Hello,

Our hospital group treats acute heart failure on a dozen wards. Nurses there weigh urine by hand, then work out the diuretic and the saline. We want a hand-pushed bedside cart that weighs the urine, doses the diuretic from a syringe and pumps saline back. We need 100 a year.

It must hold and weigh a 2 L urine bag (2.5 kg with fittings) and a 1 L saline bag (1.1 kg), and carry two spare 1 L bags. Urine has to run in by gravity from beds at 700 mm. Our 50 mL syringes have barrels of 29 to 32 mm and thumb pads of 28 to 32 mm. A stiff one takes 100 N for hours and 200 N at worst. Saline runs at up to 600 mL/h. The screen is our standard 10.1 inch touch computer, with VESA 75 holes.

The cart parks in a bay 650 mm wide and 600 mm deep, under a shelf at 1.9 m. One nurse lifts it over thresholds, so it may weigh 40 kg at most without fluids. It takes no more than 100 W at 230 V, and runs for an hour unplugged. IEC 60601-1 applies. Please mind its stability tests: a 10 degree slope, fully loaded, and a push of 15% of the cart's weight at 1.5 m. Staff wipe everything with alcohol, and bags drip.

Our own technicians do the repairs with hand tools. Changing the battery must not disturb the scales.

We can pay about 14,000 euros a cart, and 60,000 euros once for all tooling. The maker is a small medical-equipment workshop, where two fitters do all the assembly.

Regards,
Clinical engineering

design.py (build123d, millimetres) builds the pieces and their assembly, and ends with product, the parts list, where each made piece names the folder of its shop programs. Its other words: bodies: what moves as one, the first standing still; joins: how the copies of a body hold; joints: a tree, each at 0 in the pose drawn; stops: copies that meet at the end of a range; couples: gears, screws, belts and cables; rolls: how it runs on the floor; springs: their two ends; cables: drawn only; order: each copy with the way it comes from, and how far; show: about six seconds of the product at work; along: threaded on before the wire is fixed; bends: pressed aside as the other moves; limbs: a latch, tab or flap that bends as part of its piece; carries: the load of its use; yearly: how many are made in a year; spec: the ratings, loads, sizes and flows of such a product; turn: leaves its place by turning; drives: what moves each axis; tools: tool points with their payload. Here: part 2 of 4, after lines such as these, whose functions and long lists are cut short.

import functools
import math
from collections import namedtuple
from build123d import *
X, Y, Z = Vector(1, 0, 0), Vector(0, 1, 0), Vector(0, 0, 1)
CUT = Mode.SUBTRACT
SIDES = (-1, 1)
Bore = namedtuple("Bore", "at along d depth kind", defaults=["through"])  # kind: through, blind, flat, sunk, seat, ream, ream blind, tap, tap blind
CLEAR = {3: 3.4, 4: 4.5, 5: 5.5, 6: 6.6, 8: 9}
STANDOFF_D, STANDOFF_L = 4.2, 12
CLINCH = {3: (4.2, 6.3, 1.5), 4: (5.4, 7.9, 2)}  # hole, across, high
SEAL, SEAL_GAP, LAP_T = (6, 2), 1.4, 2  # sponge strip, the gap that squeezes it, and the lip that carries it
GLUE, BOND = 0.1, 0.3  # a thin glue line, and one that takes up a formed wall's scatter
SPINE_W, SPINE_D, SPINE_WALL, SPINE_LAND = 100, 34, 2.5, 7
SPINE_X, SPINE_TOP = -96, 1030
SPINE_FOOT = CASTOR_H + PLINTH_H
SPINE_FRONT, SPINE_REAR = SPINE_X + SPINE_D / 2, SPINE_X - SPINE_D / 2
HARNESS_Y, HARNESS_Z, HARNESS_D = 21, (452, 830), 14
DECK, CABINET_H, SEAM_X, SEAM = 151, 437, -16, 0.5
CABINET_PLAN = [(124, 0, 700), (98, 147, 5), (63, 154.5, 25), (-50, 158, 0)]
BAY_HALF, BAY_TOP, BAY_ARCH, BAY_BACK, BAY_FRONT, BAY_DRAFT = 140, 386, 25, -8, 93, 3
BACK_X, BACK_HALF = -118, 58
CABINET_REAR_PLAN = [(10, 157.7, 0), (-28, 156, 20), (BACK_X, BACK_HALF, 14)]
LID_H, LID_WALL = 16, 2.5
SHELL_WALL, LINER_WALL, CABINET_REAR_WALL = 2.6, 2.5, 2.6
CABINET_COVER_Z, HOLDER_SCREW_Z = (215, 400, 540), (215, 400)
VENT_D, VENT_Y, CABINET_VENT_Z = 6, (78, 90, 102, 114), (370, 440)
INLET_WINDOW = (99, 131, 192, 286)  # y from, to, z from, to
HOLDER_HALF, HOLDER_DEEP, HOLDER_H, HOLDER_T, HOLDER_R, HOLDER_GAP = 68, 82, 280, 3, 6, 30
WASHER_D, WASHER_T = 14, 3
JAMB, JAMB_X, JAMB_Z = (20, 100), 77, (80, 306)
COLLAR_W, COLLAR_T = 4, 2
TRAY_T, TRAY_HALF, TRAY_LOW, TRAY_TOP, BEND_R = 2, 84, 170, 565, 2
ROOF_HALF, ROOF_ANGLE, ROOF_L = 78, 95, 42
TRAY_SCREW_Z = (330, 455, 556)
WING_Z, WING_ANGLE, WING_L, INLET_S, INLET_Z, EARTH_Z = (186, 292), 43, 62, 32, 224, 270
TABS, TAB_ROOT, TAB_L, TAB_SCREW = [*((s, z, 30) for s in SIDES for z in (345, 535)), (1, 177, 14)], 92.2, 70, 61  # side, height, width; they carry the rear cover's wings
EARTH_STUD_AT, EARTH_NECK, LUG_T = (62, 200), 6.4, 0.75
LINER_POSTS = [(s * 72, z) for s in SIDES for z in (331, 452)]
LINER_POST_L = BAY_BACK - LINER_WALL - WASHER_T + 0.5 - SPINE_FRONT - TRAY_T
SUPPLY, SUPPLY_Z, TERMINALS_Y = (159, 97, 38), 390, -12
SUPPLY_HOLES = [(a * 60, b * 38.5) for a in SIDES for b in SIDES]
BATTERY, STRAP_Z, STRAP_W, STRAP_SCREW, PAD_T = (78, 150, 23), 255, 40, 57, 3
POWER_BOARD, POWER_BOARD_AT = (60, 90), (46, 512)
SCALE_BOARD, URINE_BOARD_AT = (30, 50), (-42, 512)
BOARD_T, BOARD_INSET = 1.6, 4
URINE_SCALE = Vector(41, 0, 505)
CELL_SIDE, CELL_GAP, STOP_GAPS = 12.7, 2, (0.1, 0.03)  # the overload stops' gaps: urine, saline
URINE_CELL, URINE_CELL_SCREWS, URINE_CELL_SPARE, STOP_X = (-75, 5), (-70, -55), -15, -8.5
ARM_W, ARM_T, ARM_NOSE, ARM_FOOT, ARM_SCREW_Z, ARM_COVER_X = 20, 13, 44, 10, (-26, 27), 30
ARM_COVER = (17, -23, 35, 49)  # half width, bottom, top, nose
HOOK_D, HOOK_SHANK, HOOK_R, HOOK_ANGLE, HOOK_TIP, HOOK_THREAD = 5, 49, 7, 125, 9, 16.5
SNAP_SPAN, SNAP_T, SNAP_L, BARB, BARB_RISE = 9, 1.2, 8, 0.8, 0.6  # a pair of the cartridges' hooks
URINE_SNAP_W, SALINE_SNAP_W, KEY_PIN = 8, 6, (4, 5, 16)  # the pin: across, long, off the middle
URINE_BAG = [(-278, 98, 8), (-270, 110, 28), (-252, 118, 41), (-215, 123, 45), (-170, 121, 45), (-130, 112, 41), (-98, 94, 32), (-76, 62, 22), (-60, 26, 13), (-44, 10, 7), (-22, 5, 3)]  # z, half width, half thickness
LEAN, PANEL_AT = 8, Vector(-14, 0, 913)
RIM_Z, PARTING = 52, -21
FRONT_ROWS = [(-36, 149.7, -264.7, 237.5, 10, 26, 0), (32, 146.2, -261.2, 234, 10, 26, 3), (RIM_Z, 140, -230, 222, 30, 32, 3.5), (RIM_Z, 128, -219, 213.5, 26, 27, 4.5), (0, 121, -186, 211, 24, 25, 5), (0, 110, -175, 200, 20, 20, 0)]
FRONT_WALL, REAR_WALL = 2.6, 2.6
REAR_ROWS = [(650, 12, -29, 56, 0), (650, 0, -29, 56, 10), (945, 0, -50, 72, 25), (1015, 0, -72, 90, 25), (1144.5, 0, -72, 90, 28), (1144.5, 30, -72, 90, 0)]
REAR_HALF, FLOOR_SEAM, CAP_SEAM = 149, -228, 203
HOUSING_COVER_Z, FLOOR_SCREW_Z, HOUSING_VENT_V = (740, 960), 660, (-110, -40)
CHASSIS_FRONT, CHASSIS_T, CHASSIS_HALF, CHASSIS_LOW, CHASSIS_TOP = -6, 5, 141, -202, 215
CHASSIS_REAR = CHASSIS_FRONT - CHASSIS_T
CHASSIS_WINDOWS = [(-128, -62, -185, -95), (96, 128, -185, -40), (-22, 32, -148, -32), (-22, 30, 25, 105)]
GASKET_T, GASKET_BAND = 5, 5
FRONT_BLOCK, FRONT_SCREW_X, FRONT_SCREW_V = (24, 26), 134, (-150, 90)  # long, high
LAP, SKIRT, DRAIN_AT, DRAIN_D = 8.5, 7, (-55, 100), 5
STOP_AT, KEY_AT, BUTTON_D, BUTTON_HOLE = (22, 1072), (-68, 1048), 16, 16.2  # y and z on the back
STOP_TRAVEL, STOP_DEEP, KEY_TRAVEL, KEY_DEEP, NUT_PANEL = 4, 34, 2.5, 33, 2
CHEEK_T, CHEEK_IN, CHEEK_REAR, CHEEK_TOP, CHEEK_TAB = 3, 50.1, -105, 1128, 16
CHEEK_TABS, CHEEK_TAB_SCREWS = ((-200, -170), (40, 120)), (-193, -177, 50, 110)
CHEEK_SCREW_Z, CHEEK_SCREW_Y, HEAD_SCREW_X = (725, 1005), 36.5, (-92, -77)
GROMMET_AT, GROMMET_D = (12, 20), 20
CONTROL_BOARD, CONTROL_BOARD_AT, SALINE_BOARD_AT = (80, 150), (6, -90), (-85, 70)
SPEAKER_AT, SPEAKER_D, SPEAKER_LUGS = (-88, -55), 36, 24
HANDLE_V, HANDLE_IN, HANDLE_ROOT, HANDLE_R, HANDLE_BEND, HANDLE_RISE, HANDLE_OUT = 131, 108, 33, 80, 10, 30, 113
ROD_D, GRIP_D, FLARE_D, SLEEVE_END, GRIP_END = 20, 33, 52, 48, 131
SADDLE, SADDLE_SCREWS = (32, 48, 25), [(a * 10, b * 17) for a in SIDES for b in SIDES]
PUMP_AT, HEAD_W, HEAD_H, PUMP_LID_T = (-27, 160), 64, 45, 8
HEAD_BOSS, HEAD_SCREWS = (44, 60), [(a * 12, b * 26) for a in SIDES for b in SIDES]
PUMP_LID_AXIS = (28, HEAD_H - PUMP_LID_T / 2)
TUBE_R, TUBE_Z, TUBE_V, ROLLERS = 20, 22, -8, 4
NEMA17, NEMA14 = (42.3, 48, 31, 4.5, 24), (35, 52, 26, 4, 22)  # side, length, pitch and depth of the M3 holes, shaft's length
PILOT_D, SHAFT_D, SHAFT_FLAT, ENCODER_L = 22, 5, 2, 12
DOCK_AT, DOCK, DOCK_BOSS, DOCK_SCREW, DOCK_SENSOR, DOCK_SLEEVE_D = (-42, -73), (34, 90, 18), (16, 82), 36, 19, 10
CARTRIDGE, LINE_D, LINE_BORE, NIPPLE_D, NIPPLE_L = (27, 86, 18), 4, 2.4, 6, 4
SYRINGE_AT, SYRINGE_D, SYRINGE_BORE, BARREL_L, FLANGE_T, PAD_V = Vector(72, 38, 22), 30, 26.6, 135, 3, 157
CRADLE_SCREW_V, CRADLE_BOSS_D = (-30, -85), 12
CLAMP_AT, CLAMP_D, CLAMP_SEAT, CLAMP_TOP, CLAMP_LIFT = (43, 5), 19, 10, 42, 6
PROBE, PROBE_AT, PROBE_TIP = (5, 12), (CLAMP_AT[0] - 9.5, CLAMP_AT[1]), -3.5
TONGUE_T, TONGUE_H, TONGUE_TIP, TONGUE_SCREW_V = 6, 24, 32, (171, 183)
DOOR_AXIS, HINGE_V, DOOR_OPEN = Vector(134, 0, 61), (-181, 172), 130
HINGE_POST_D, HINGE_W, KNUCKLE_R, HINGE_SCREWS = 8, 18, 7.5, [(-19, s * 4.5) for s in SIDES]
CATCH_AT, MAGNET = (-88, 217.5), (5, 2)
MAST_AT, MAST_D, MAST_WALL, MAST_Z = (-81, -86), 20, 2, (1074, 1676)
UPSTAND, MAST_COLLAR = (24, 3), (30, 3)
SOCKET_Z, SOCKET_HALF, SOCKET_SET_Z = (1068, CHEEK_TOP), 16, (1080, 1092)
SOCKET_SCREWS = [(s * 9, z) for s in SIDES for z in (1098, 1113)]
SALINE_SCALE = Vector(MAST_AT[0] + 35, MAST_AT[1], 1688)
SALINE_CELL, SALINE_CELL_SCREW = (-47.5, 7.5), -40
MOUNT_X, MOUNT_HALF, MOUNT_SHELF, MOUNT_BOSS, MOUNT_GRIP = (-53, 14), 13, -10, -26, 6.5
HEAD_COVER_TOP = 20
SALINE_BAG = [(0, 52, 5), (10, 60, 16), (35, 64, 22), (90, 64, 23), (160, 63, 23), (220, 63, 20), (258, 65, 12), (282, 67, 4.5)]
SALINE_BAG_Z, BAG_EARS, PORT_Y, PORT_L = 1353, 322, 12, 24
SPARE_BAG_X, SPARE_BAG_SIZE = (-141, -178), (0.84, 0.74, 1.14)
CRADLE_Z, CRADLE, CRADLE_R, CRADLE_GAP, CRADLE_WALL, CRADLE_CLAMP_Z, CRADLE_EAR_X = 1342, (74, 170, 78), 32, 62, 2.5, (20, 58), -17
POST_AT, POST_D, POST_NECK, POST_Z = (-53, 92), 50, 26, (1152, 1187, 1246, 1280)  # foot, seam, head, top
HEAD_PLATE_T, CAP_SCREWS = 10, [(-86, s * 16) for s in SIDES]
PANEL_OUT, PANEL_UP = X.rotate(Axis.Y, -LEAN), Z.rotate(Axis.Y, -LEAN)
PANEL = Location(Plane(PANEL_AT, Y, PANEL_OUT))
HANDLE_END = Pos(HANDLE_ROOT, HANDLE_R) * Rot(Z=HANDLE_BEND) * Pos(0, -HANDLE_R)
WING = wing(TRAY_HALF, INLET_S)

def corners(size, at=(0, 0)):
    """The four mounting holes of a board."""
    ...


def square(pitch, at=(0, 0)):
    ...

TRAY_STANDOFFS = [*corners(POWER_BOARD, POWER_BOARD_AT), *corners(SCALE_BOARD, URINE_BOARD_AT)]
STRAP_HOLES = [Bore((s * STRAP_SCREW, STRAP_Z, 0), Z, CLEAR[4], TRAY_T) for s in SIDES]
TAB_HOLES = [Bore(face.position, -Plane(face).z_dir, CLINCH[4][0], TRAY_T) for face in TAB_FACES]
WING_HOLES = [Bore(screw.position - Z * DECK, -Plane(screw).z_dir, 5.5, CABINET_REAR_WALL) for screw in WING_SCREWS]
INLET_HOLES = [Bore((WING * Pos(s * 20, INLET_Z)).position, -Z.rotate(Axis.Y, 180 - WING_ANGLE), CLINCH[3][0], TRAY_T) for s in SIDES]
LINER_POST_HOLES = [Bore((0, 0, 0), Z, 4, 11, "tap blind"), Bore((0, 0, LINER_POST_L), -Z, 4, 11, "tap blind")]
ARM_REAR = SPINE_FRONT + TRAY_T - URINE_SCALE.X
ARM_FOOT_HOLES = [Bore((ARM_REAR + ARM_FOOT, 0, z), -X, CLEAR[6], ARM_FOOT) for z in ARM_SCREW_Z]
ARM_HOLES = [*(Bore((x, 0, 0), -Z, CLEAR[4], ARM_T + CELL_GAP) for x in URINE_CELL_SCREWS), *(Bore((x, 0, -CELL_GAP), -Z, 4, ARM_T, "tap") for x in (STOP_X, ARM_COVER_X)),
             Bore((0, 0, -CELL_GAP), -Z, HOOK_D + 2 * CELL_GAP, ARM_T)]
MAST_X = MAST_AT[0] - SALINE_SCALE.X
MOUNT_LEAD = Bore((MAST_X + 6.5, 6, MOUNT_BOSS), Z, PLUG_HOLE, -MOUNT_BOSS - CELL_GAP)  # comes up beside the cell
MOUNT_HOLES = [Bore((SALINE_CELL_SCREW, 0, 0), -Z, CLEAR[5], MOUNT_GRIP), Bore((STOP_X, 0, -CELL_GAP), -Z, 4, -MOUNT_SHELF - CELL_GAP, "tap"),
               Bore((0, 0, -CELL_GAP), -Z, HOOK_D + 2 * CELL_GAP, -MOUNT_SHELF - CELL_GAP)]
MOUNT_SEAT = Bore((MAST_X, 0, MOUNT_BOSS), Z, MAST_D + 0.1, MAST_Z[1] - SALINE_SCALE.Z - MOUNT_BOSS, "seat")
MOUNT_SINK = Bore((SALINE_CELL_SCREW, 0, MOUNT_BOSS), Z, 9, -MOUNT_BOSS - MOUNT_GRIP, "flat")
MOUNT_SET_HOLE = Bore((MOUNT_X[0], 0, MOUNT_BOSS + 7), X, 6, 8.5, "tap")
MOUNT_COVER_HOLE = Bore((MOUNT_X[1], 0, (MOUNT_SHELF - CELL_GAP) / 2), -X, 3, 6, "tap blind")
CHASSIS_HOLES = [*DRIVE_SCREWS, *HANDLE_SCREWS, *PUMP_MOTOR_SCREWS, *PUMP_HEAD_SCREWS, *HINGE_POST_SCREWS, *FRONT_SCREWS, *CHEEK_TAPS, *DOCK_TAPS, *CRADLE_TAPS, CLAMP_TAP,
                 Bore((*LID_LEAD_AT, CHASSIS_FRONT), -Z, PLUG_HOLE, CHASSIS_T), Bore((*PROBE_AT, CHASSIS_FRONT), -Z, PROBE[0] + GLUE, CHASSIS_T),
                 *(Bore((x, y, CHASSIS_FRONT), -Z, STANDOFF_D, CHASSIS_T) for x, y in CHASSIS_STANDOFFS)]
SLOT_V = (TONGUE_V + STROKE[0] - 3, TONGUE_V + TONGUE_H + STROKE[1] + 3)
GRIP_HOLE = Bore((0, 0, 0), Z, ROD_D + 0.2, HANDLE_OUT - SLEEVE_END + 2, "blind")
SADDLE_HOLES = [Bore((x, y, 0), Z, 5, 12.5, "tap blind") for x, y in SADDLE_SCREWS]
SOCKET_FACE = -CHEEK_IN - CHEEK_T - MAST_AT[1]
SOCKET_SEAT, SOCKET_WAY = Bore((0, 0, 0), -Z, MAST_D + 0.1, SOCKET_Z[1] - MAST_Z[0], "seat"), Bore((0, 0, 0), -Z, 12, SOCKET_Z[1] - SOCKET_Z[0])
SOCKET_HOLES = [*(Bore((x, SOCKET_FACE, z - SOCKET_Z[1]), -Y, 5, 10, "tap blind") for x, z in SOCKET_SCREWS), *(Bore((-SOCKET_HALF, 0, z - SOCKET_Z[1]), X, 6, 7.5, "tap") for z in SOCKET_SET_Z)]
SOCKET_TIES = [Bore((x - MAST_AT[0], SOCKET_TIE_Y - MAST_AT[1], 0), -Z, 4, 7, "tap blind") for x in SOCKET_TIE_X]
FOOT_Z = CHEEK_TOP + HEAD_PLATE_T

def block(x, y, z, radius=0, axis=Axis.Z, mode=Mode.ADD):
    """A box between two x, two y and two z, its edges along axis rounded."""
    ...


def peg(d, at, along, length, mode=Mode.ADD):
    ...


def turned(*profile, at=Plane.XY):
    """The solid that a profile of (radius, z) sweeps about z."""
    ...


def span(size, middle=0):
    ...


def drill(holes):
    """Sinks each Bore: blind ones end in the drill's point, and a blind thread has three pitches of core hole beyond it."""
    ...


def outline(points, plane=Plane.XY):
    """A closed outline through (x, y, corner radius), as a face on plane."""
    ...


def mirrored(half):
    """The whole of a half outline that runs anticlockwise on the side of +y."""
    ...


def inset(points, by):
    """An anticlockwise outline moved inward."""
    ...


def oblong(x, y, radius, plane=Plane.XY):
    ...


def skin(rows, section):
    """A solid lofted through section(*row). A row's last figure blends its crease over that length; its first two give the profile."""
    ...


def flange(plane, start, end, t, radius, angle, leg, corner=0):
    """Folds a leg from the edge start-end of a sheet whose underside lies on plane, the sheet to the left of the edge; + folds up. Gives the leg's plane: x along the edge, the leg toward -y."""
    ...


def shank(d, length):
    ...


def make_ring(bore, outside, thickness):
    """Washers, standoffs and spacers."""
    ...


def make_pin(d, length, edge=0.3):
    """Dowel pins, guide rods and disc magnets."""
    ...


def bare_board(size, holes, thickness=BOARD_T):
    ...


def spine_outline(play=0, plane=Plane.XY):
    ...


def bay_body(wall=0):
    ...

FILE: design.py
def liner_windows():
    """Seen from the front: the way through for the scale's arm, and the screw holes."""
    with BuildSketch() as windows:
        add(oblong(span(ARM_W + 5), (URINE_SCALE.Z - DECK - ARM_T - 5, URINE_SCALE.Z - DECK + CELL_SIDE + 7), 3.5))
        with Locations(*[(y, z - DECK) for y, z in LINER_POSTS]):
            Circle(2.75)
    return windows.sketch


def make_bay_liner():
    with BuildPart() as liner:
        add(bay_body(LINER_WALL))
        add(bay_body(), mode=CUT)
        block((-50, BAY_FRONT), span(400), (SPINE_FOOT + 1 - DECK, 500), mode=Mode.INTERSECT)
        extrude(Plane.YZ.offset(BAY_BACK - 6) * liner_windows(), 8, X, mode=CUT)
    return liner.part


def make_jamb_block():
    """A wedge, bonded with methacrylate between the liner's side and the shell, which closes on it as it slides home; its origin lies on the cart's middle plane."""
    (x0, y0, _), (x1, y1, _) = CABINET_PLAN[1:3]
    slope = (y1 - y0) / (x1 - x0)
    shell = lambda x: y0 + (x - x0) * slope - (SHELL_WALL + GLUE) * math.hypot(1, slope)
    liner = lambda x: BAY_HALF + LINER_WALL + BOND - (BAY_FRONT - x) * math.tan(math.radians(BAY_DRAFT))
    rear, front = span(JAMB[0], JAMB_X)
    with BuildPart() as wedge:
        extrude(outline([(rear, liner(rear), 0), (front, liner(front), 0), (front, shell(front), 0), (rear, shell(rear), 0)]), JAMB[1] / 2, Z, both=True)
    return wedge.part


@functools.cache
def cabinet_rear_body(wall=0):
    with BuildPart() as body:
        extrude(outline(inset(mirrored(CABINET_REAR_PLAN), wall), Plane.XY.offset(-20)), CABINET_H + 30, Z)
    return body.part


def vents(levels):
    with BuildSketch() as slots:
        with Locations(*[(s * y, sum(levels) / 2) for s in SIDES for y in VENT_Y]):
            SlotOverall(levels[1] - levels[0], VENT_D, rotation=90)
    return slots.sketch


def cabinet_rear_windows():
    """Seen from the front."""
    with BuildSketch() as windows:
        add(vents([z - DECK for z in CABINET_VENT_Z]))
        add(oblong(INLET_WINDOW[:2], [z - DECK for z in INLET_WINDOW[2:]], 5))
        with Locations(*[(0, z - DECK) for z in CABINET_COVER_Z]):
            Circle(2.75)
    return windows.sketch


def make_cabinet_rear_cover():
    with BuildPart() as cover:
        add(cabinet_rear_body())
        add(cabinet_rear_body(CABINET_REAR_WALL), mode=CUT)
        block((-150, SEAM_X - SEAM), span(400), (0, CABINET_H - LID_H - SEAM), mode=Mode.INTERSECT)
        extrude(Plane.YZ.offset(BACK_X - 2) * cabinet_rear_windows(), 95, X, mode=CUT)
        drill(WING_HOLES)
    return cover.part


LID_LAP_HALF, LID_LAP_Z = 153, LID_H - SHELL_WALL - SEAL_GAP


def make_cabinet_top():
    """Lid round the spine, behind the shell; its origin lies on the cart's axis at its lower edge."""
    plan = mirrored(CABINET_REAR_PLAN)
    with BuildPart() as lid:
        extrude(outline(plan), LID_H, Z)
        fillet(lid.edges().group_by(Axis.Z)[-1], 4)
        extrude(outline(inset(plan, LID_WALL)), LID_H - LID_WALL, Z, mode=CUT)
        extrude(spine_outline(2.8, Plane((SPINE_X, 0, 0))), LID_H - 1, Z)  # collar
        block((BACK_X + 1, SPINE_REAR), span(16), (0, LID_H - 3))
        for s in SIDES:  # ribs
            block((SPINE_FRONT, SEAM_X), span(2, s * 40), (4, LID_H - 1))
        block((-150, SEAM_X - SEAM), span(400), (0, LID_H), mode=Mode.INTERSECT)
        root = SEAM_X - SEAM - LID_WALL  # a lip carries the seal under the shell
        block((root, SEAM_X - SEAM), span(2 * LID_LAP_HALF + 4), (LID_LAP_Z - LAP_T, LID_H - 2))
        block((root, SEAM_X + LAP), span(2 * LID_LAP_HALF), (LID_LAP_Z - LAP_T, LID_LAP_Z))
        extrude(spine_outline(0.3, Plane((SPINE_X + 0.3, 0, 0))), LID_H, Z, mode=CUT)
        drill([Bore((BACK_X, 0, LID_H / 2), X, CLEAR[4], 6)])
    return lid.part


def make_lid_seal():
    with BuildPart() as seal:
        block((0, SEAL[0]), span(2 * LID_LAP_HALF - 2), (0, SEAL[1]))
    return seal.part


def make_spine_collar():
    """Stretched over the spine and stuck down on the lid, so that nothing runs in between them."""
    with BuildPart() as collar:
        with BuildSketch():
            add(spine_outline(COLLAR_W))
            add(spine_outline(-0.3), mode=CUT)
        extrude(amount=COLLAR_T)
    return collar.part


def make_bag_holder():
    """Clear sheet, bent hot into a pocket; x across, y up, z rearward."""
    bend = HOLDER_T + HOLDER_R
    half = HOLDER_HALF - bend
    with BuildPart() as holder:
        block(span(2 * half), (bend, HOLDER_H), (0, HOLDER_T))
        for start, end in (((half, bend + 2), (half, HOLDER_H)), ((-half, HOLDER_H), (-half, bend + 2))):
            side = flange(Plane.XY, start, end, HOLDER_T, HOLDER_R, 90, HOLDER_DEEP - 2 * bend)
            flange(side, (0, 2 * bend - HOLDER_DEEP), (HOLDER_H - bend - 2, 2 * bend - HOLDER_DEEP), HOLDER_T, HOLDER_R, 90, half - HOLDER_GAP / 2, 8)
        flange(Plane.XY, (2 - half, bend), (half - 2, bend), HOLDER_T, HOLDER_R, 90, HOLDER_DEEP - bend, 8)
        drill([Bore((0, z - DECK, HOLDER_T), -Z, 5.5, HOLDER_T) for z in HOLDER_SCREW_Z])
    return holder.part


def make_cover_washer():
    return make_ring(CLEAR[4], WASHER_D, WASHER_T)


# ---------------------------------------------------------------- power tray


def make_power_tray():
    with BuildPart() as tray:
        with BuildSketch():
            add(oblong(span(2 * TRAY_HALF), (TRAY_LOW, TRAY_TOP), 6))
            for s, z, wide in TABS:
                add(oblong(sorted((0, s * TAB_ROOT)), span(wide, z), 0))
            for d, places in ((CLEAR[5], [(0, z) for z in TRAY_SCREW_Z]), (CLEAR[6], [(0, URINE_SCALE.Z + z) for z in ARM_SCREW_Z]), (CLEAR[4], LINER_POSTS), (STANDOFF_D, TRAY_STANDOFFS),
                              (CLEAR[3], [(x, SUPPLY_Z + y) for x, y in SUPPLY_HOLES]), (HARNESS_D, [(HARNESS_Y, HARNESS_Z[0])]), (4, [EARTH_STUD_AT])):
                with Locations(*places):
                    Circle(d / 2, mode=CUT)
        extrude(amount=TRAY_T)
        flange(Plane.XY, (TRAY_HALF, WING_Z[0]), (TRAY_HALF, WING_Z[1]), TRAY_T, BEND_R, WING_ANGLE, WING_L, 4)
        flange(Plane.XY, (-30, TRAY_LOW), (30, TRAY_LOW), TRAY_T, BEND_R, 90, 20, 4)  # the battery's ledge
        flange(Plane.XY, (ROOF_HALF, TRAY_TOP), (-ROOF_HALF, TRAY_TOP), TRAY_T, BEND_R, ROOF_ANGLE, ROOF_L, 4)  # a roof that sheds drips clear of boards and supply
        for s, z, wide in TABS:
            flange(Plane.XY, (s * TAB_ROOT, z - s * wide / 2), (s * TAB_ROOT, z + s * wide / 2), TRAY_T, BEND_R, WING_ANGLE, TAB_L, 4)
        with BuildSketch(Plane(WING)):
            with Locations((0, INLET_Z)):
                RectangleRounded(27.5, 47.5, 1)  # IEC 60320 C14 with switch and fuses
            with Locations((0, EARTH_Z)):
                RectangleRounded(EARTH_NECK + 0.2, EARTH_NECK + 0.2, 0.5)
        extrude(amount=-TRAY_T, mode=CUT)
        drill([*STRAP_HOLES, *INLET_HOLES, *TAB_HOLES])
    return tray.part


def make_battery_strap():
    """Squeezes the pad on the battery; its finger hooks over the battery's top. It is screwed from behind the tray, and slides out to the left with the battery."""
    crown, half, reach = BATTERY[2] + PAD_T * 0.7, BATTERY[0] / 2 + 0.5 - BEND_R, TRAY_LOW - 2 * BEND_R + BATTERY[1] + 0.5 - STRAP_Z
    top = Plane.XY.offset(crown)
    with BuildPart() as strap:
        block(span(2 * half), span(STRAP_W), (crown, crown + TRAY_T))
        block(span(20), (0, reach), (crown, crown + TRAY_T))
        flange(top, (10, reach), (-10, reach), TRAY_T, BEND_R, -90, 12, 3)
        for s in SIDES:
            side = flange(top, (s * half, -s * STRAP_W / 2), (s * half, s * STRAP_W / 2), TRAY_T, BEND_R, -90, crown - 2 * BEND_R - TRAY_T)
            flange(side, (0, 2 * BEND_R + TRAY_T - crown), (STRAP_W, 2 * BEND_R + TRAY_T - crown), TRAY_T, BEND_R, 90, 22, 4)
        drill([Bore((s * STRAP_SCREW, 0, TRAY_T), -Z, CLINCH[4][0], TRAY_T) for s in SIDES])
    return strap.part


def make_battery_pad():
    with BuildPart() as pad:
        block(span(BATTERY[0] - 10), span(STRAP_W - 4), (0, PAD_T), 2)
    return pad.part


def make_battery():
    with BuildPart() as battery:
        block(span(BATTERY[0]), (0, BATTERY[1]), (0, BATTERY[2]))
        fillet(battery.edges(), 3)
    return battery.part


def make_supply():
    long, wide, high = SUPPLY
    with BuildPart() as supply:
        block(span(long), span(wide), (0, high))
        block((long / 2 - 17, long / 2), span(wide - 3), (8, high), mode=CUT)
        block((long / 2 - 15, long / 2 - 2), span(68, TERMINALS_Y), (8, 20))  # seven terminals under their cover
        with Locations((-8.5, 0, high)):
            with GridLocations(12, 12, 10, 7):
                Hole(2.5, 1)
        for x, y in SUPPLY_HOLES:
            peg(3, (x, y, 0), Z, 2.5, CUT)
    return supply.part


def make_inlet():
    with BuildPart() as inlet:
        block(span(31), span(51.5), (0, 3), 3)
        block(span(50), span(12), (0, 3), 5)
        block(span(27), span(47), (-24, 0), 2)
        extrude(outline([(-12, -21.5, 1), (12, -21.5, 1), (12, -10, 1), (7.5, -5.5, 1), (-7.5, -5.5, 1), (-12, -10, 1)], Plane.XY.offset(3)), -16, Z, mode=CUT)
        for x, y in ((-7, -15.5), (7, -15.5), (0, -11.5)):
            block(span(2, x), span(4, y), (-13, -1))
        block(span(22), span(7, 0.3), (3, 3.8))  # fuse drawer
        block(span(18), span(12, 14), (3, 6), 1)  # rocker
        for x in (-8, 0, 8):
            block(span(0.8, x), span(4.8, -13), (-32, -24))
        drill([Bore((s * 20, 0, 3), -Z, 3, 3, "sunk") for s in SIDES])
    return inlet.part


def make_inlet_boot():
    with BuildPart() as boot:
        block(span(30), span(50), (-38, -4), 3)
        block(span(25.2), span(45.2), (-36, 0), 1.1, mode=CUT)  # stretched over the inlet's body
        block(span(23), span(12, -12), (-38, -35), 3, mode=CUT)
    return boot.part


def make_earth_post():
    """Equipotential post to DIN 42801; its square neck keeps it from turning. It carries no protective earth."""
    with BuildPart() as post:
        add(turned((0, -14), (3, -14), (3, 0), (7, 0), (7, 3), (3, 3), (3, 14), (2, 15), (0, 15)))
        block(span(EARTH_NECK), span(EARTH_NECK), (0.2 - TRAY_T, 0), 0.8)
    return post.part


def make_earth_stud():
    with BuildPart() as stud:
        add(turned(*((r, -z) for r, z in shank(4, 16)), (2, 0), (0, 0)))
    return stud.part


def make_ring_lug():
    with BuildPart() as lug:
        add(make_ring(4.3, 8, LUG_T))
        block((3, 8), span(3), (0, LUG_T))
        peg(3.3, (7, 0, 1.6), X, 10)
    return lug.part


def make_liner_post():
    with BuildPart() as post:
        add(make_pin(12, LINER_POST_L, 0.5))
        drill(LINER_POST_HOLES)
    return post.part


def make_power_board():
    return bare_board(POWER_BOARD, corners(POWER_BOARD))


def make_scale_board():
    return bare_board(SCALE_BOARD, corners(SCALE_BOARD))


# ---------------------------------------------------------------- the two scales and what hangs on them


def make_urine_arm():
    """Carries the load cell on a pad, and its overload stop."""
    foot, under, pad = ARM_REAR + ARM_FOOT, -CELL_GAP - ARM_T, URINE_CELL_SCREWS[1] + 5
    low, high = ARM_SCREW_Z[0] - 9, ARM_SCREW_Z[1] + 8
    with BuildPart() as arm:
        extrude(outline([(ARM_REAR, low, 0), (foot, low, 0), (foot, under, 0), (ARM_NOSE, under, 2), (ARM_NOSE, -CELL_GAP, 2), (pad + 6, -CELL_GAP, 8), (pad, 0, 0), (foot, 0, 0), (foot, high, 0), (ARM_REAR, high, 0)],
                        Plane.XZ.offset(-ARM_W / 2)), ARM_W, -Y)
        fillet([e for e in arm.edges().filter_by(Axis.Y) if abs(e.center().X - foot) < 0.01 and under - 0.01 < e.center().Z < 0.01], 5.2)
        drill([*ARM_FOOT_HOLES, *ARM_HOLES])
    return arm.part


URINE_CELL_TAPS = [*((x, 4) for x in URINE_CELL_SCREWS), (URINE_CELL_SPARE, 5), (0, HOOK_D)]
SALINE_CELL_TAPS = [(SALINE_CELL_SCREW, 5), (0, HOOK_D)]


def load_cell(ends, taps):
    """Single-point bar, tapped through at both ends."""
    with BuildPart() as cell:
        block(ends, span(CELL_SIDE), (0, CELL_SIDE))
        for s in SIDES:
            peg(9.5, (sum(ends) / 2 + s * 4, -CELL_SIDE, CELL_SIDE / 2), Y, 2 * CELL_SIDE, CUT)
        drill([Bore((x, 0, 0), Z, d, CELL_SIDE, "tap") for x, d in taps])
    return cell.part


def make_urine_cell():
    return load_cell(URINE_CELL, URINE_CELL_TAPS)


def make_saline_cell():
    return load_cell(SALINE_CELL, SALINE_CELL_TAPS)


def make_hook():
    """Its origin lies at the threaded end."""
    with BuildPart() as hook:
        with BuildLine(Plane.XZ) as path:
            stem = Line((0, 0), (0, -HOOK_SHANK))
            bow = CenterArc((HOOK_R, -HOOK_SHANK), HOOK_R, 180, HOOK_ANGLE)
            PolarLine(bow @ 1, HOOK_TIP, HOOK_ANGLE - 90)
        with BuildSketch():
            Circle(HOOK_D / 2)
        sweep(path=path.line)
    return hook.part


HOOK_LOW = HOOK_THREAD - HOOK_SHANK - HOOK_R  # the hook's lowest centre line, under the cell
EYE_D = 10
EYE_Z = HOOK_LOW + HOOK_D / 2 + 0.1 - EYE_D / 2
CARTRIDGE_Z = 9


def snap_socket(wide):
    """The room for a pair of hooks, under z = 0."""
    with BuildPart() as room:
        block(span(SNAP_SPAN + 0.4), span(wide + 0.4), (-SNAP_L - 1, 1))
        block(span(SNAP_SPAN + 2 * BARB + 0.8), span(wide + 0.4), (-SNAP_L - 3.5, -SNAP_L - 0.1))
    return room.part


def make_arm_cover():
    half, low, high, nose = ARM_COVER
    rear = BAY_BACK + 1 - URINE_SCALE.X
    with BuildPart() as cover:
        block((rear, nose), span(2 * half), (low, high), 7, Axis.X)
        block((rear, nose - 3), span(2 * half - 5), (low + 2.5, high - 2.5), 4.5, Axis.X, CUT)
        peg(10, (ARM_COVER_X, 0, low + 1), Z, -CELL_GAP - ARM_T - low - 1)
        block((nose - SNAP_L - 5, nose - 1), span(SNAP_SPAN + 7), span(URINE_SNAP_W + 5, CARTRIDGE_Z), 2, Axis.X)
        add(Plane((nose, 0, CARTRIDGE_Z), Y, X) * snap_socket(URINE_SNAP_W), mode=CUT)
        peg(KEY_PIN[0] + 0.6, (nose, 0, CARTRIDGE_Z + KEY_PIN[2]), -X, KEY_PIN[1], CUT)
        block((rear - 5, HOOK_D / 2 + CELL_GAP), span(HOOK_D + 2 * CELL_GAP), (low, low + 3), 3.5, mode=CUT)  # slides on past the hook
        drill([Bore((ARM_COVER_X, 0, low), Z, CLEAR[4], 8)])
    return cover.part


def cartridge(wide, long, deep, corner, snap_w, snaps):
    """Body of a single-use cartridge on z = 0, with pairs of hooks behind and a passage from nipple to nipple."""
    with BuildPart() as body:
        block(span(wide), span(long), (0, deep), corner)
        fillet(body.edges().group_by(Axis.Z)[-1], 4)
        out, back = SNAP_SPAN / 2, SNAP_SPAN / 2 - SNAP_T
        hook = [(back, 1), (out, 1), (out, -SNAP_L), (out + BARB, -SNAP_L - BARB_RISE), (out - 0.4, -SNAP_L - 3), (back, -SNAP_L - 3)]
        for y in snaps:
            for s in SIDES:
                extrude(outline([(s * x, z, 0) for x, z in hook], Plane.XZ.offset(-y)), snap_w / 2, both=True)
        for d, mode in ((NIPPLE_D, Mode.ADD), (LINE_BORE, CUT)):
            peg(d, (0, -long / 2 - NIPPLE_L, deep / 2 - 2), Y, long + 2 * NIPPLE_L, mode)
    return body.part


def make_urine_cartridge():
    deep = 21
    with BuildPart() as body:
        add(cartridge(28, 64, deep, 11, URINE_SNAP_W, [0]))
        block(span(13), span(40), (deep - 1, deep), 6, mode=CUT)  # the oval on its face
        peg(KEY_PIN[0], (0, KEY_PIN[2], 0), -Z, KEY_PIN[1])  # it seats one way up only
    return body.part


def pillow(rows):
    """A filled bag through (z, half width, half thickness)."""
    for z, wide, thick in rows:
        with BuildSketch(Plane.XY.offset(z)) as section:
            Ellipse(thick, wide)
        yield section.sketch.face()


def make_urine_bag():
    """Its origin lies in the hanger's eye."""
    with BuildPart() as bag:
        loft(list(pillow(URINE_BAG)))
        extrude(outline([(-3, -30, 0), (3, -30, 0), (13, 0, 6), (0, 13, 6), (-13, 0, 6)], Plane.YZ.offset(-0.75)), 1.5, X)
        peg(EYE_D, (-2, 0, 0), X, 4, CUT)
        peg(9, (0, 0, URINE_BAG[0][0] + 1), -Z, 16)  # drain tap
    return bag.part


def saline_bag(wide, thick, long):
    """Its origin lies at the middle of its lower seam; the top seam sags between two ears."""
    rows = [(z * long, w * wide, t * thick) for z, w, t in SALINE_BAG]
    (seam, half, _), eye = rows[-1], (SALINE_SCALE.Z + EYE_Z - SALINE_BAG_Z) * long
    with BuildPart() as bag:
        loft(list(pillow(rows)))
        extrude(outline([(1 - half, seam - 1, 0), (half - 1, seam - 1, 0), (half + 3, BAG_EARS * long + 4, 4), (14, eye + 11, 20), (-14, eye + 11, 20), (-half - 3, BAG_EARS * long + 4, 4)], Plane.YZ.offset(-0.75)), 1.5, X)
        peg(EYE_D, (-2, 0, eye), X, 4, CUT)
        for s in SIDES:
            peg(7, (0, s * PORT_Y, 1), -Z, PORT_L + 1)
            peg(5, (0, s * PORT_Y, -PORT_L), Z, 14, CUT)  # spike port to ISO 8536-4
    return bag.part


def make_saline_bag():
    return saline_bag(1, 1, 1)


def make_spare_bag():
    return saline_bag(*SPARE_BAG_SIZE)


def make_drip_chamber():
    """Its origin lies at the spike's shoulder."""
    with BuildPart() as chamber:
        add(turned((0, 13), (2.5, 8), (2.5, 0), (4.5, 0), (4.5, -28), (7, -32), (8, -50), (15, -53), (15, -57), (9.5, -58), (9, -134), (10.5, -135), (10.5, -138), (3, -141), (2.5, -152), (0, -152)))
    return chamber.part


# ---------------------------------------------------------------- mast


def make_mast():
    return make_ring(MAST_D - 2 * MAST_WALL, MAST_D, MAST_Z[1] - MAST_Z[0])


def make_mast_collar():
    """Stretched over the mast, it overhangs the cap's upstand."""
    return make_ring(MAST_D - 0.5, *MAST_COLLAR)


def make_mast_socket():
    """Its top is set flush with the cheek's flange, under the head plate. Its origin lies in the mouth of the bore."""
    high = SOCKET_Z[1] - SOCKET_Z[0]
    with BuildPart() as socket:
        extrude(outline([(-SOCKET_HALF, -14, 4), (SOCKET_HALF, -14, 4), (SOCKET_HALF, SOCKET_FACE, 0), (-SOCKET_HALF, SOCKET_FACE, 0)]), high, -Z)
        drill([SOCKET_SEAT, SOCKET_WAY, *SOCKET_HOLES, *SOCKET_TIES])
    return socket.part


def make_cell_mount():
    """Sits on the mast's end, with a pad for the load cell and a shelf for its stop."""
    with BuildPart() as mount:
        block(MOUNT_X, span(2 * MOUNT_HALF), (MOUNT_SHELF, -CELL_GAP), 4)
        block((MOUNT_X[0], MAST_X + 14), span(2 * MOUNT_HALF), (MOUNT_BOSS, -CELL_GAP), 4)
        block((MOUNT_X[0] + 2, SALINE_CELL_SCREW + 7), span(CELL_SIDE + 2), (-CELL_GAP, 0), 2)
        drill([MOUNT_SEAT, MOUNT_SINK, MOUNT_LEAD, *MOUNT_HOLES, MOUNT_SET_HOLE, MOUNT_COVER_HOLE])
    return mount.part


def make_head_cover():
    with BuildPart() as cover:
        block((MOUNT_X[0] - 2.3, MOUNT_X[1] + 4), span(2 * MOUNT_HALF + 4.6), (MOUNT_SHELF - 1, HEAD_COVER_TOP), 6.3)
        fillet(cover.edges().group_by(Axis.Z)[-1], 4)
        block((MOUNT_X[0] - 0.3, MOUNT_X[1]), span(2 * MOUNT_HALF + 0.6), (MOUNT_SHELF - 1, HEAD_COVER_TOP - 2), 4, mode=CUT)
        drill([Bore(Vector(MOUNT_COVER_HOLE.at) + X * 4, -X, 3, 4, "sunk")])
    return cover.part


def make_bag_cradle():
    """A cup, open at the front, that keeps the bag from swinging; its origin lies on the mast's axis."""
    deep, wide, high = CRADLE
    middle = SALINE_SCALE.X + HOOK_R - MAST_AT[0]
    with BuildPart() as cradle:
        block(span(deep, middle), span(wide), (0, high), CRADLE_R)
        fillet(cradle.edges().group_by(Axis.Z)[0], 3)
        block(span(deep - 2 * CRADLE_WALL, middle), span(wide - 2 * CRADLE_WALL), (CRADLE_WALL, high), CRADLE_R - CRADLE_WALL, mode=CUT)
        block((middle - 14, middle + deep), span(CRADLE_GAP), (0, high), 10, mode=CUT)
        peg(MAST_D + 6, (0, 0, 0), Z, high)
        for z in CRADLE_CLAMP_Z:  # clamp ears
            block((-23, -8), span(14), span(14, z), 3, Axis.Y)
        peg(MAST_D + 0.1, (0, 0, 0), Z, high, CUT)
        block((-25, 0), span(2), (0, high), mode=CUT)
        drill([Bore((CRADLE_EAR_X, 7, z), -Y, CLEAR[4], 14) for z in CRADLE_CLAMP_Z])
    return cradle.part


# ---------------------------------------------------------------- pump housing


def front_outline(z, half, low, high, r_low, r_high):
    return outline([(-half, low, r_low), (half, low, r_low), (half, high, r_high), (-half, high, r_high)], Plane.XY.offset(z))

@functools.cache
def front_body(wall=0):
    """The housing's front with its recess; with a wall, the room behind it."""
    rows = []
    for before, row, after in zip(FRONT_ROWS[:1] + FRONT_ROWS, FRONT_ROWS, FRONT_ROWS[1:] + FRONT_ROWS[-1:]):
        normals = [[Vector(a[0] - b[0], side * (b[k] - a[k])).normalized() for a, b in ((before, row), (row, after)) if a is not b] for k, side in ((1, 1), (2, -1), (3, 1))]
        rise = max(((n[0] + n[-1]).Y * wall / (1 + n[0].dot(n[-1])) for n in normals), key=abs)
        half, low, high = (sum(v.X * (wall - v.Y * rise) for v in n) / max(sum(v.X**2 for v in n), 1e-9) for n in normals)
        turn = math.radians(normals[0][-1].get_signed_angle(normals[0][0], Z))
        rows.append((row[0] + rise, row[1] + half, row[2] - low, row[3] + high, row[4] + half, row[5] + half, row[6] and max(row[6] + wall * math.tan(turn / 2), 1)))
    return skin(rows, front_outline)


def front_row(a, b, z):
    """The outside of the front at a height between two of its rows."""
    (z0, *start, _), (z1, *end, _) = FRONT_ROWS[a], FRONT_ROWS[b]
    return [p + (q - p) * (z - z0) / (z1 - z0) for p, q in zip(start, end)]


def panel_windows(more=0):
    """Bosses of the pump head, dock, cradle and clamp pass the panel here and seat on the chassis."""
    with BuildSketch() as windows:
        for (wide, long), (x, y) in ((HEAD_BOSS, PUMP_AT), (DOCK_BOSS, DOCK_AT)):
            add(oblong(span(wide + 2 + 2 * more, x), span(long + 2 + 2 * more, y), 5 + more))
        add(oblong(span(TONGUE_T + 3 + 2 * more, SYRINGE_AT.X), (SLOT_V[0] - more, SLOT_V[1] + more), 3.2 + more))
        with Locations(CLAMP_AT, *[(SYRINGE_AT.X, v) for v in CRADLE_SCREW_V]):
            Circle(CRADLE_BOSS_D / 2 + 1 + more)
    return windows.sketch


RIM_HOLES = [*(Bore((DOOR_AXIS.X, v, RIM_Z), -Z, HINGE_POST_D + 1, 11, "flat") for v in HINGE_V), Bore((*CATCH_AT, RIM_Z), -Z, 3, 4, "flat")]
HANDLE_HOLES = [Bore((s * (REAR_HALF + 1), HANDLE_V, PARTING), -s * X, ROD_D + 3, 12) for s in SIDES]
POST_NOTCH = (POST_NECK + 4, 31)  # wide, deep


def make_housing_front():
    with BuildPart() as front:
        add(front_body())
        add(front_body(FRONT_WALL), mode=CUT)
        split(bisect_by=Plane.XY.offset(PARTING), keep=Keep.TOP)
        extrude(Plane.XY.offset(-5) * panel_windows(), 10, Z, mode=CUT)
        drill([*RIM_HOLES, *HANDLE_HOLES])
        block(span(POST_NOTCH[0], POST_AT[1]), (226, 250), (PARTING - 1, PARTING + POST_NOTCH[1]), mode=CUT)
    return front.part


def make_front_block():
    """Bonded in the rim's hollow; a screw from behind the chassis holds the front by it. Its origin lies on the chassis, on that screw."""
    long, high = FRONT_BLOCK
    outer = lambda z: front_row(0, 1, CHASSIS_FRONT + z)[0] - FRONT_WALL - GLUE - FRONT_SCREW_X
    inner = lambda z: front_row(3, 4, CHASSIS_FRONT + z)[0] + FRONT_WALL + GLUE - FRONT_SCREW_X
    with BuildPart() as wedge:
        extrude(outline([(inner(0), 0, 0), (outer(0), 0, 0), (outer(high), high, 1), (inner(high), high, 1)], Plane.XZ), long / 2, both=True)
        drill([Bore((0, 0, 0), Z, 5, 11, "flat")])
    return wedge.part


def rear_plan(by, shoulder, half):
    return inset(mirrored([(shoulder + 110, REAR_HALF + 4, 0), (shoulder, REAR_HALF - 1, 22 + by), (BACK_X, half, 14 + by)]), by)


@functools.cache
def rear_body(wall=0, ends=True):
    """The housing's back, in the panel's frame: it tapers to the spine and swells into a shoulder behind the handles. Without ends it runs on straight."""
    section = lambda z, *plan: outline(rear_plan(*plan), Plane(PANEL.inverse() * Pos(0, 0, z)))
    rows = [(z + wall * ((k < 2) - (k > 3)), by + wall, shoulder, half, blend and blend - wall * (k in (1, 4))) for k, (z, by, shoulder, half, blend) in enumerate(REAR_ROWS)]
    return skin(rows if ends else [(*rows[1][:-1], 0), *rows[2:4], (*rows[4][:-1], 0)], section)


def in_panel(x, y, z):
    return (PANEL.inverse() * Pos(x, y, z)).position


def rear_shell(wall, low, high, ends=True):
    with BuildPart() as shell:
        add(rear_body(0, ends))
        add(rear_body(wall, ends), mode=CUT)
        block(span(400), (low, high), (-200, PARTING - SEAM), mode=Mode.INTERSECT)
    return shell.part


def housing_rear_windows():
    """Seen from the front."""
    with BuildSketch() as windows:
        add(vents(HOUSING_VENT_V))
        with Locations(*[(0, in_panel(BACK_X + REAR_WALL / 2, 0, z).Y) for z in HOUSING_COVER_Z]):
            Circle(3)
    return windows.sketch


BUTTON_HOLES = [Bore(in_panel(BACK_X, *at), Plane(PANEL.inverse()).x_dir, BUTTON_HOLE, REAR_WALL) for at in (STOP_AT, KEY_AT)]


def make_housing_rear_cover():
    with BuildPart() as cover:
        add(rear_shell(REAR_WALL, FLOOR_SEAM + SEAM, CAP_SEAM - SEAM, ends=False))
        extrude(Plane.XY.offset(-150) * housing_rear_windows(), 110, Z, mode=CUT)
        drill([*HANDLE_HOLES, *BUTTON_HOLES])
    return cover.part


def make_housing_floor():
    """Closes the back from below, round the spine."""
    level = PANEL.inverse() * Pos(SPINE_X, 0, REAR_ROWS[0][0])
    with BuildPart() as floor:
        add(rear_shell(LID_WALL, -300, FLOOR_SEAM))
        extrude(spine_outline(2.8, Plane(level).offset(2)), 14, Plane(level).z_dir)  # collar
        extrude(oblong((BACK_X - SPINE_X, -SPINE_D / 2), span(16), 0, Plane(level).offset(4)), 12, Plane(level).z_dir)
        extrude(spine_outline(0.3, Plane(level * Pos(0.3, 0, -1))), 40, Plane(level).z_dir, mode=CUT)
        drill([Bore(in_panel(BACK_X, 0, FLOOR_SCREW_Z), Plane(level).x_dir, CLEAR[4], 6)])
        drill([Bore(in_panel(DRAIN_AT[0], s * DRAIN_AT[1], REAR_ROWS[0][0]), Plane(level).z_dir, DRAIN_D, LID_WALL) for s in SIDES])  # drains
    return floor.part


def inside_front(by, heights):
    """What lies so far inside the front's outer wall, between two heights."""
    def section(z):
        half, low, high, r_low, r_high = front_row(0, 1, z)
        inward = FRONT_WALL + by
        return front_outline(z, half - inward, low + inward, high - inward, r_low - inward, r_high - inward).outer_wire()
    return Solid.make_loft([section(z) for z in heights], ruled=True)


def inside_rear(by):
    """What lies so far inside the upright top of the rear cover."""
    level, _, shoulder, half, _ = REAR_ROWS[3]
    return Solid.extrude(outline(rear_plan(REAR_WALL + by, shoulder, half), Plane(PANEL.inverse() * Pos(0, 0, level))), Plane(PANEL.inverse()).z_dir * 120)


def lap_band(outer, inner, heights, x=span(400)):
    """A band that follows the top of the front, inside it."""
    with BuildPart() as band:
        add(inside_front(outer, heights))
        add(inside_front(inner, (heights[0] - 1, heights[1] + 1)), mode=CUT)
        block(x, (CAP_SEAM, 300), span(200), mode=Mode.INTERSECT)
    return band.part


def skirt_band(outer, inner, v):
    """A band that follows the top of the rear cover, inside it."""
    with BuildPart() as band:
        add(inside_rear(outer))
        add(inside_rear(inner), mode=CUT)
        block(span(400), v, (-200, PARTING - SEAM), mode=Mode.INTERSECT)
    return band.part


BESIDE_POST = [(-200, POST_AT[1] - POST_NOTCH[0] / 2), (POST_AT[1] + POST_NOTCH[0] / 2, 200)]


def make_top_cap():
    """Closes the back from above; the mast passes through an upstand, and two lips carry seals under the front and inside the rear cover."""
    top, up, edge, inner = REAR_ROWS[-1][0], Plane(PANEL.inverse()).z_dir, PARTING - SEAM, SEAL_GAP + LAP_T
    with BuildPart() as cap:
        add(rear_body())
        with BuildPart(mode=CUT):
            add(rear_body(LID_WALL))
            add(lap_band(-5, inner, (edge - LID_WALL, PARTING)), mode=CUT)  # leaves the lips' roots
            add(skirt_band(-2, inner, (CAP_SEAM - 1, CAP_SEAM + LID_WALL)), mode=CUT)
        block(span(400), (CAP_SEAM, 300), (-200, edge), mode=Mode.INTERSECT)
        add([lap_band(SEAL_GAP, inner, (edge, PARTING + LAP), x) for x in BESIDE_POST])
        add(skirt_band(SEAL_GAP, inner, (CAP_SEAM - SKIRT, CAP_SEAM)))
        peg(UPSTAND[0], in_panel(*MAST_AT, top - 1), up, UPSTAND[1] + 1)
        for x, y in CAP_SCREWS:
            peg(11, in_panel(x, y, FOOT_Z), up, top - FOOT_Z - 1)
        drill([*(Bore(in_panel(x, y, top), -up, CLEAR[4], 9) for x, y in CAP_SCREWS), Bore(in_panel(*MAST_AT, top + UPSTAND[1]), -up, MAST_D + 1, 12)])
    return cap.part


def lap_seal(x):
    return lap_band(SEAL_GAP - SEAL[1], SEAL_GAP, (PARTING - SEAM, PARTING - SEAM + SEAL[0]), x)


def make_long_lap_seal():
    return lap_seal(BESIDE_POST[0])


def make_short_lap_seal():
    return lap_seal(BESIDE_POST[1])


def make_skirt_seal():
    return skirt_band(SEAL_GAP - SEAL[1], SEAL_GAP, (CAP_SEAM - SEAL[0], CAP_SEAM))


def make_stop_button():
    """The collar seats on the cover at z = 0."""
    with BuildPart() as body:
        add(turned((0, -9.5), (BUTTON_D / 2, -9.5), (BUTTON_D / 2, 0), (10, 0), (10, 4), (9, 5), (6.7, 5), (6.7, 4.2 - STOP_TRAVEL), (0, 4.2 - STOP_TRAVEL)))
    return body.part


def make_stop_head():
    with BuildPart() as head:
        peg(30, (0, 0, 13), Z, 14)
        fillet(head.edges().group_by(Axis.Z)[-1], 7)
        peg(13.1, (0, 0, 4.2), Z, 10)
    return head.part


def make_stop_contacts():
    with BuildPart() as contacts:
        block(span(20), span(20), (-15.5, -9.5), 2)
        block(span(17.6), span(17.8), (6 - STOP_DEEP, -15.5))
        for s in SIDES:
            block(span(2.8), span(0.5, s * 2), (-STOP_DEEP, 6 - STOP_DEEP))
    return contacts.part


def make_power_key():
    """The head seats on the cover at z = 0."""
    floor = -0.5 - KEY_TRAVEL
    with BuildPart() as body:
        add(turned((0, 7 - KEY_DEEP), (7, 7 - KEY_DEEP), (7, -15), (BUTTON_D / 2, -15), (BUTTON_D / 2, 0), (9, 0), (9, 1.2), (8.2, 2), (6.1, 2), (6.1, floor), (0, floor)))
        for s in SIDES:
            block(span(2.8), span(0.5, s * 2), (-KEY_DEEP, 7 - KEY_DEEP))
    return body.part


def make_key_button():
    with BuildPart() as button:
        peg(12, (0, 0, -0.5), Z, 2.8)
    return button.part


def make_stop_nut():
    with BuildPart() as nut:
        with BuildSketch(Plane.XY.offset(-NUT_PANEL)):
            Circle(10)
            Circle(BUTTON_D / 2, mode=CUT)
            with PolarLocations(10, 12):
                Circle(1, mode=CUT)
        extrude(amount=-4)
    return nut.part


def make_key_nut():
    with BuildPart() as nut:
        with BuildSketch(Plane.XY.offset(-NUT_PANEL)):
            RegularPolygon(9, 6, major_radius=False)
            Circle(BUTTON_D / 2 + 0.04, mode=CUT)
        extrude(amount=-3)
    return nut.part


def make_chassis():
    """Carries both drives, the dock, the door's posts and the handles."""
    with BuildPart() as chassis:
        with BuildSketch(Plane.XY.offset(CHASSIS_REAR)):
            add(oblong(span(2 * CHASSIS_HALF), (CHASSIS_LOW, CHASSIS_TOP), 14))
            for x0, x1, y0, y1 in CHASSIS_WINDOWS:
                add(oblong((x0, x1), (y0, y1), 8), mode=CUT)
            add(oblong(span(TONGUE_T + 3, SYRINGE_AT.X), SLOT_V, 2), mode=CUT)
            with Locations(PUMP_AT):
                Circle(PILOT_D / 2 + 0.15, mode=CUT)
            with Locations(*[(DOCK_AT[0], DOCK_AT[1] + s * DOCK_SENSOR) for s in SIDES]):
                Circle(DOCK_SLEEVE_D / 2 + 0.3, mode=CUT)
        extrude(amount=CHASSIS_T)
        drill(CHASSIS_HOLES)
    return chassis.part


def make_panel_gasket():
    """Foam, stuck to the chassis only: a narrow band round each window of the panel, with ties between the bands."""
    track, (upper, lower) = SYRINGE_AT.X, CRADLE_SCREW_V
    ties = [(DOCK_AT, (DOCK_AT[0], PUMP_AT[1])), (PUMP_AT, (track, PUMP_AT[1])), ((track, SLOT_V[0] + 8), CLAMP_AT), (CLAMP_AT, (track, upper)), ((track, upper), (track, lower))]
    with BuildPart() as gasket:
        with BuildSketch():
            add(panel_windows(GASKET_BAND))
            for a, b in ties:
                SlotCenterPoint(((a[0] + b[0]) / 2, (a[1] + b[1]) / 2), a, GASKET_BAND)
            for d, mode in ((PROBE[0] + 1 + 2 * GASKET_BAND, Mode.ADD), (PROBE[0] + 1, CUT)):
                with Locations(PROBE_AT):
                    Circle(d / 2, mode=mode)
            add(panel_windows(), mode=CUT)
        extrude(amount=GASKET_T)
    return gasket.part


def cheek(side):
    """Joins spine, chassis and head plate; built for the right side, with its origin on the spine's axis at its top."""
    bend = 2 * CHEEK_T
    inside = Plane((0, CHEEK_IN, 0), X, -Y).offset(-CHEEK_T)
    edge = lambda v, back=bend: ((p := (PANEL * Pos(0, v, CHASSIS_REAR - back)).position).X - SPINE_X, p.Z - SPINE_TOP)
    rear, top, low = CHEEK_REAR - SPINE_X, CHEEK_TOP - bend - SPINE_TOP, edge(CHEEK_TABS[0][0] - 4)
    nose = low[0] - (top - low[1]) * math.tan(math.radians(LEAN))
    with BuildPart() as plate:
        with BuildSketch(inside):
            add(outline([(rear, low[1], 6), (*low, 0), (nose, top, 0), (rear, top, 0)]))
            add(outline([(rear + 28, -275, 8), (*edge(-140, 22), 8), (*edge(20, 22), 8), (rear + 28, -105, 8)]), mode=CUT)
            with Locations(*[(0, z - SPINE_TOP) for z in CHEEK_SCREW_Z]):
                Circle(CLEAR[6] / 2 + 0.2, mode=CUT)
            if side > 0:
                with Locations(GROMMET_AT):
                    Circle(GROMMET_D / 2, mode=CUT)
            else:
                with Locations(*[(MAST_AT[0] - SPINE_X + x, z - SPINE_TOP) for x, z in SOCKET_SCREWS]):
                    Circle(CLEAR[5] / 2, mode=CUT)
        extrude(amount=CHEEK_T)
        for start, end in CHEEK_TABS:
            flange(inside, edge(start), edge(end), CHEEK_T, CHEEK_T, 90, CHEEK_TAB, 3)
        flange(inside, (HEAD_SCREW_X[1] + 8 - SPINE_X, top), (HEAD_SCREW_X[0] - 8 - SPINE_X, top), CHEEK_T, CHEEK_T, 90, CHEEK_TAB + 2, 3)
        drill([*(Bore((edge(v, 0)[0], CHEEK_SCREW_Y, edge(v, 0)[1]), -PANEL_OUT, CLEAR[4] + 0.3, CHEEK_T) for v in CHEEK_TAB_SCREWS),
               *(Bore((x - SPINE_X, CHEEK_SCREW_Y, CHEEK_TOP - SPINE_TOP), -Z, CLINCH[4][0], CHEEK_T) for x in HEAD_SCREW_X)])
        if side < 0:
            mirror(about=Plane.XZ, mode=Mode.REPLACE)
    return plate.part


def make_left_cheek():
    return cheek(-1)


def make_right_cheek():
    return cheek(1)


def make_control_board():
    return bare_board(CONTROL_BOARD, corners(CONTROL_BOARD))


def make_speaker():
    with BuildPart() as speaker:
        add(turned((0, -5), (9, -5), (SPEAKER_D / 2, 0), (SPEAKER_D / 2, 2), (SPEAKER_D / 2 - 2, 2), (6, -0.5), (0, 0.5)))
        for s in SIDES:
            block(span(9), sorted((s * (SPEAKER_D / 2 - 1.5), s * (SPEAKER_LUGS + 4.5))), (0, BOARD_T), 1)
        drill([Bore((0, s * SPEAKER_LUGS, BOARD_T), -Z, 3.2, BOARD_T) for s in SIDES])
    return speaker.part


# ---------------------------------------------------------------- handles


def make_handle_rod():
    with BuildPart() as rod:
        with BuildLine() as path:
            Line((0, 0), (HANDLE_ROOT, 0))
            bow = CenterArc((HANDLE_ROOT, HANDLE_R), HANDLE_R, -90, HANDLE_BEND)
            PolarLine(bow @ 1, HANDLE_OUT, HANDLE_BEND)
        with BuildSketch(Plane.YZ):
            Circle(ROD_D / 2)
        sweep(path=path.line)
    return rod.part


def make_handle_saddle():
    """Four screws draw it down on the rod, and the rod on the chassis."""
    long, wide, high = SADDLE
    with BuildPart() as saddle:
        block(span(long), span(wide), (0, high - 0.3), 3)
        block(span(long), span(ROD_D + 0.2), (0, ROD_D - 0.3), mode=CUT)
        drill(SADDLE_HOLES)
    return saddle.part


def make_handle_sleeve():
    """Flares from the grip onto the housing's side; x along the rod, from the end of its bend."""
    side = REAR_HALF + 0.8 - HANDLE_IN
    with BuildPart() as sleeve:
        with BuildSketch():
            with BuildLine():
                Polyline((SLEEVE_END, GRIP_D / 2 - 0.5), (SLEEVE_END, ROD_D / 2 + 0.1), (2, ROD_D / 2 + 0.1), (-12, ROD_D / 2 + 1.5), (-12, FLARE_D / 2), (-3, FLARE_D / 2))
                Spline((-3, FLARE_D / 2), (8, GRIP_D / 2 + 2.5), (SLEEVE_END, GRIP_D / 2 - 0.5), tangents=((1, -1.4), (1, 0)), tangent_scalars=(0.8, 1.2))
            make_face()
        revolve(axis=Axis.X)
        split(bisect_by=Plane(HANDLE_END.inverse() * Location(Plane.YZ.offset(side))), keep=Keep.TOP)
    return sleeve.part


def make_handle_grip():
    with BuildPart() as grip:
        peg(GRIP_D, (0, 0, 0), Z, GRIP_END - SLEEVE_END)
        fillet(grip.edges().group_by(Axis.Z)[-1], 9)
        chamfer(grip.edges().group_by(Axis.Z)[0], 0.5)
        drill([GRIP_HOLE])
    return grip.part


# ---------------------------------------------------------------- saline pump


def stepper(size):
    """Hybrid stepper with an encoder on its back; its flange lies on z = 0."""
    side, length, pitch, deep, _ = size
    with BuildPart() as motor:
        for z, corner in (((-8, 0), 0.1), ((9 - length, -8), 0.16), ((-length, 9 - length), 0.1)):
            with BuildSketch(Plane.XY.offset(z[0])) as plate:
                Rectangle(side, side)
                chamfer(plate.vertices(), corner * side)
            extrude(amount=z[1] - z[0])
        peg(PILOT_D, (0, 0, 0), Z, 2)
        peg(side * 0.85, (0, 0, -length), -Z, ENCODER_L)
        peg(SHAFT_D + 0.1, (0, 0, -8), Z, 11, CUT)
        for x, y in square(pitch):
            peg(3, (x, y, 0), -Z, deep, CUT)
    return motor.part


def stepper_shaft(size):
    with BuildPart() as shaft:
        add(turned((0, -7.5), (SHAFT_D / 2, -7.5), (SHAFT_D / 2, size[4] - 0.3), (SHAFT_D / 2 - 0.3, size[4]), (0, size[4])))
        block(span(SHAFT_D), (SHAFT_FLAT, SHAFT_D), (size[4] - 15, size[4]), mode=CUT)
    return shaft.part


def make_pump_motor():
    return stepper(NEMA17)


def make_pump_shaft():
    return stepper_shaft(NEMA17)


def make_syringe_motor():
    return stepper(NEMA14)


def make_syringe_shaft():
    return stepper_shaft(NEMA14)


def head_outline(top, z):
    half = HEAD_W / 2
    return outline([(-half, -half - 1, 20), (half, -half - 1, 20), (half, top, 3), (-half, top, 3)], Plane.XY.offset(z))


def make_pump_head():
    """Bought flip-top head; the tube lies over the rollers in a sprung track."""
    axis, face = PUMP_LID_AXIS[0], HEAD_H - PUMP_LID_T
    with BuildPart() as head:
        extrude(head_outline(HEAD_W / 2 + 1, 0.2), face - 0.2, Z)
        block(span(HEAD_BOSS[0]), span(HEAD_BOSS[1]), (CHASSIS_FRONT, 0.2), 4)
        block(span(HEAD_W - 12), (axis - PUMP_LID_T / 2, 40), (face - 6, face), mode=CUT)
        for s in SIDES:
            block(span(6, s * (HEAD_W / 2 - 3)), span(PUMP_LID_T, axis), (face - 4, HEAD_H), 3.5, Axis.X)  # the lid's ears
            block(span(5, s * (HEAD_W / 2 + 1)), span(22, TUBE_V), span(20, TUBE_Z), 4, Axis.X)  # tube clamps
        peg(3, (-HEAD_W / 2 + 1, *PUMP_LID_AXIS), X, HEAD_W - 2)
        peg(2 * TUBE_R + 5.4, (0, 0, 4), Z, face, CUT)
        peg(14, (0, 0, CHASSIS_FRONT), Z, 12, CUT)
        peg(8, (-HEAD_W, TUBE_V, TUBE_Z), X, 2 * HEAD_W, CUT)
        block(span(2 * TUBE_R + 14), (TUBE_V - 4, 4), span(8, TUBE_Z), mode=CUT)
        for x, y in HEAD_SCREWS:
            peg(3, (x, y, CHASSIS_FRONT), Z, 8, CUT)
    return head.part


def make_pump_lid():
    axis, face = PUMP_LID_AXIS[0], HEAD_H - PUMP_LID_T
    with BuildPart() as lid:
        extrude(head_outline(axis - 5.5, face), PUMP_LID_T, Z)
        chamfer(lid.edges().group_by(Axis.Z)[-1].filter_by(lambda e: e.center().Y < axis - 10), 2.5)
        block(span(HEAD_W - 12.6), (axis - 9, axis + 8), (face, HEAD_H))
        peg(3.1, (-HEAD_W, *PUMP_LID_AXIS), X, 2 * HEAD_W, CUT)
    return lid.part


def make_pump_rotor():
    r = TUBE_R - 2.5
    with BuildPart() as rotor:
        add(turned((0, 0), (6.9, 0), (6.9, 6), (r, 6), (r, 10), (6, 10), (6, 31), (r - 1, 31), (r - 1, 34), (0, 34)))
        with Locations((0, 0, 20.5)):
            with PolarLocations(r - 4.5, ROLLERS):
                Cylinder(4.5, 21)
        with BuildSketch():
            Circle(SHAFT_D / 2)
            with Locations((0, SHAFT_FLAT + 1)):
                Rectangle(SHAFT_D, 2, mode=CUT)
        extrude(amount=CHASSIS_REAR + NEMA17[4] + 1, mode=CUT)
    return rotor.part
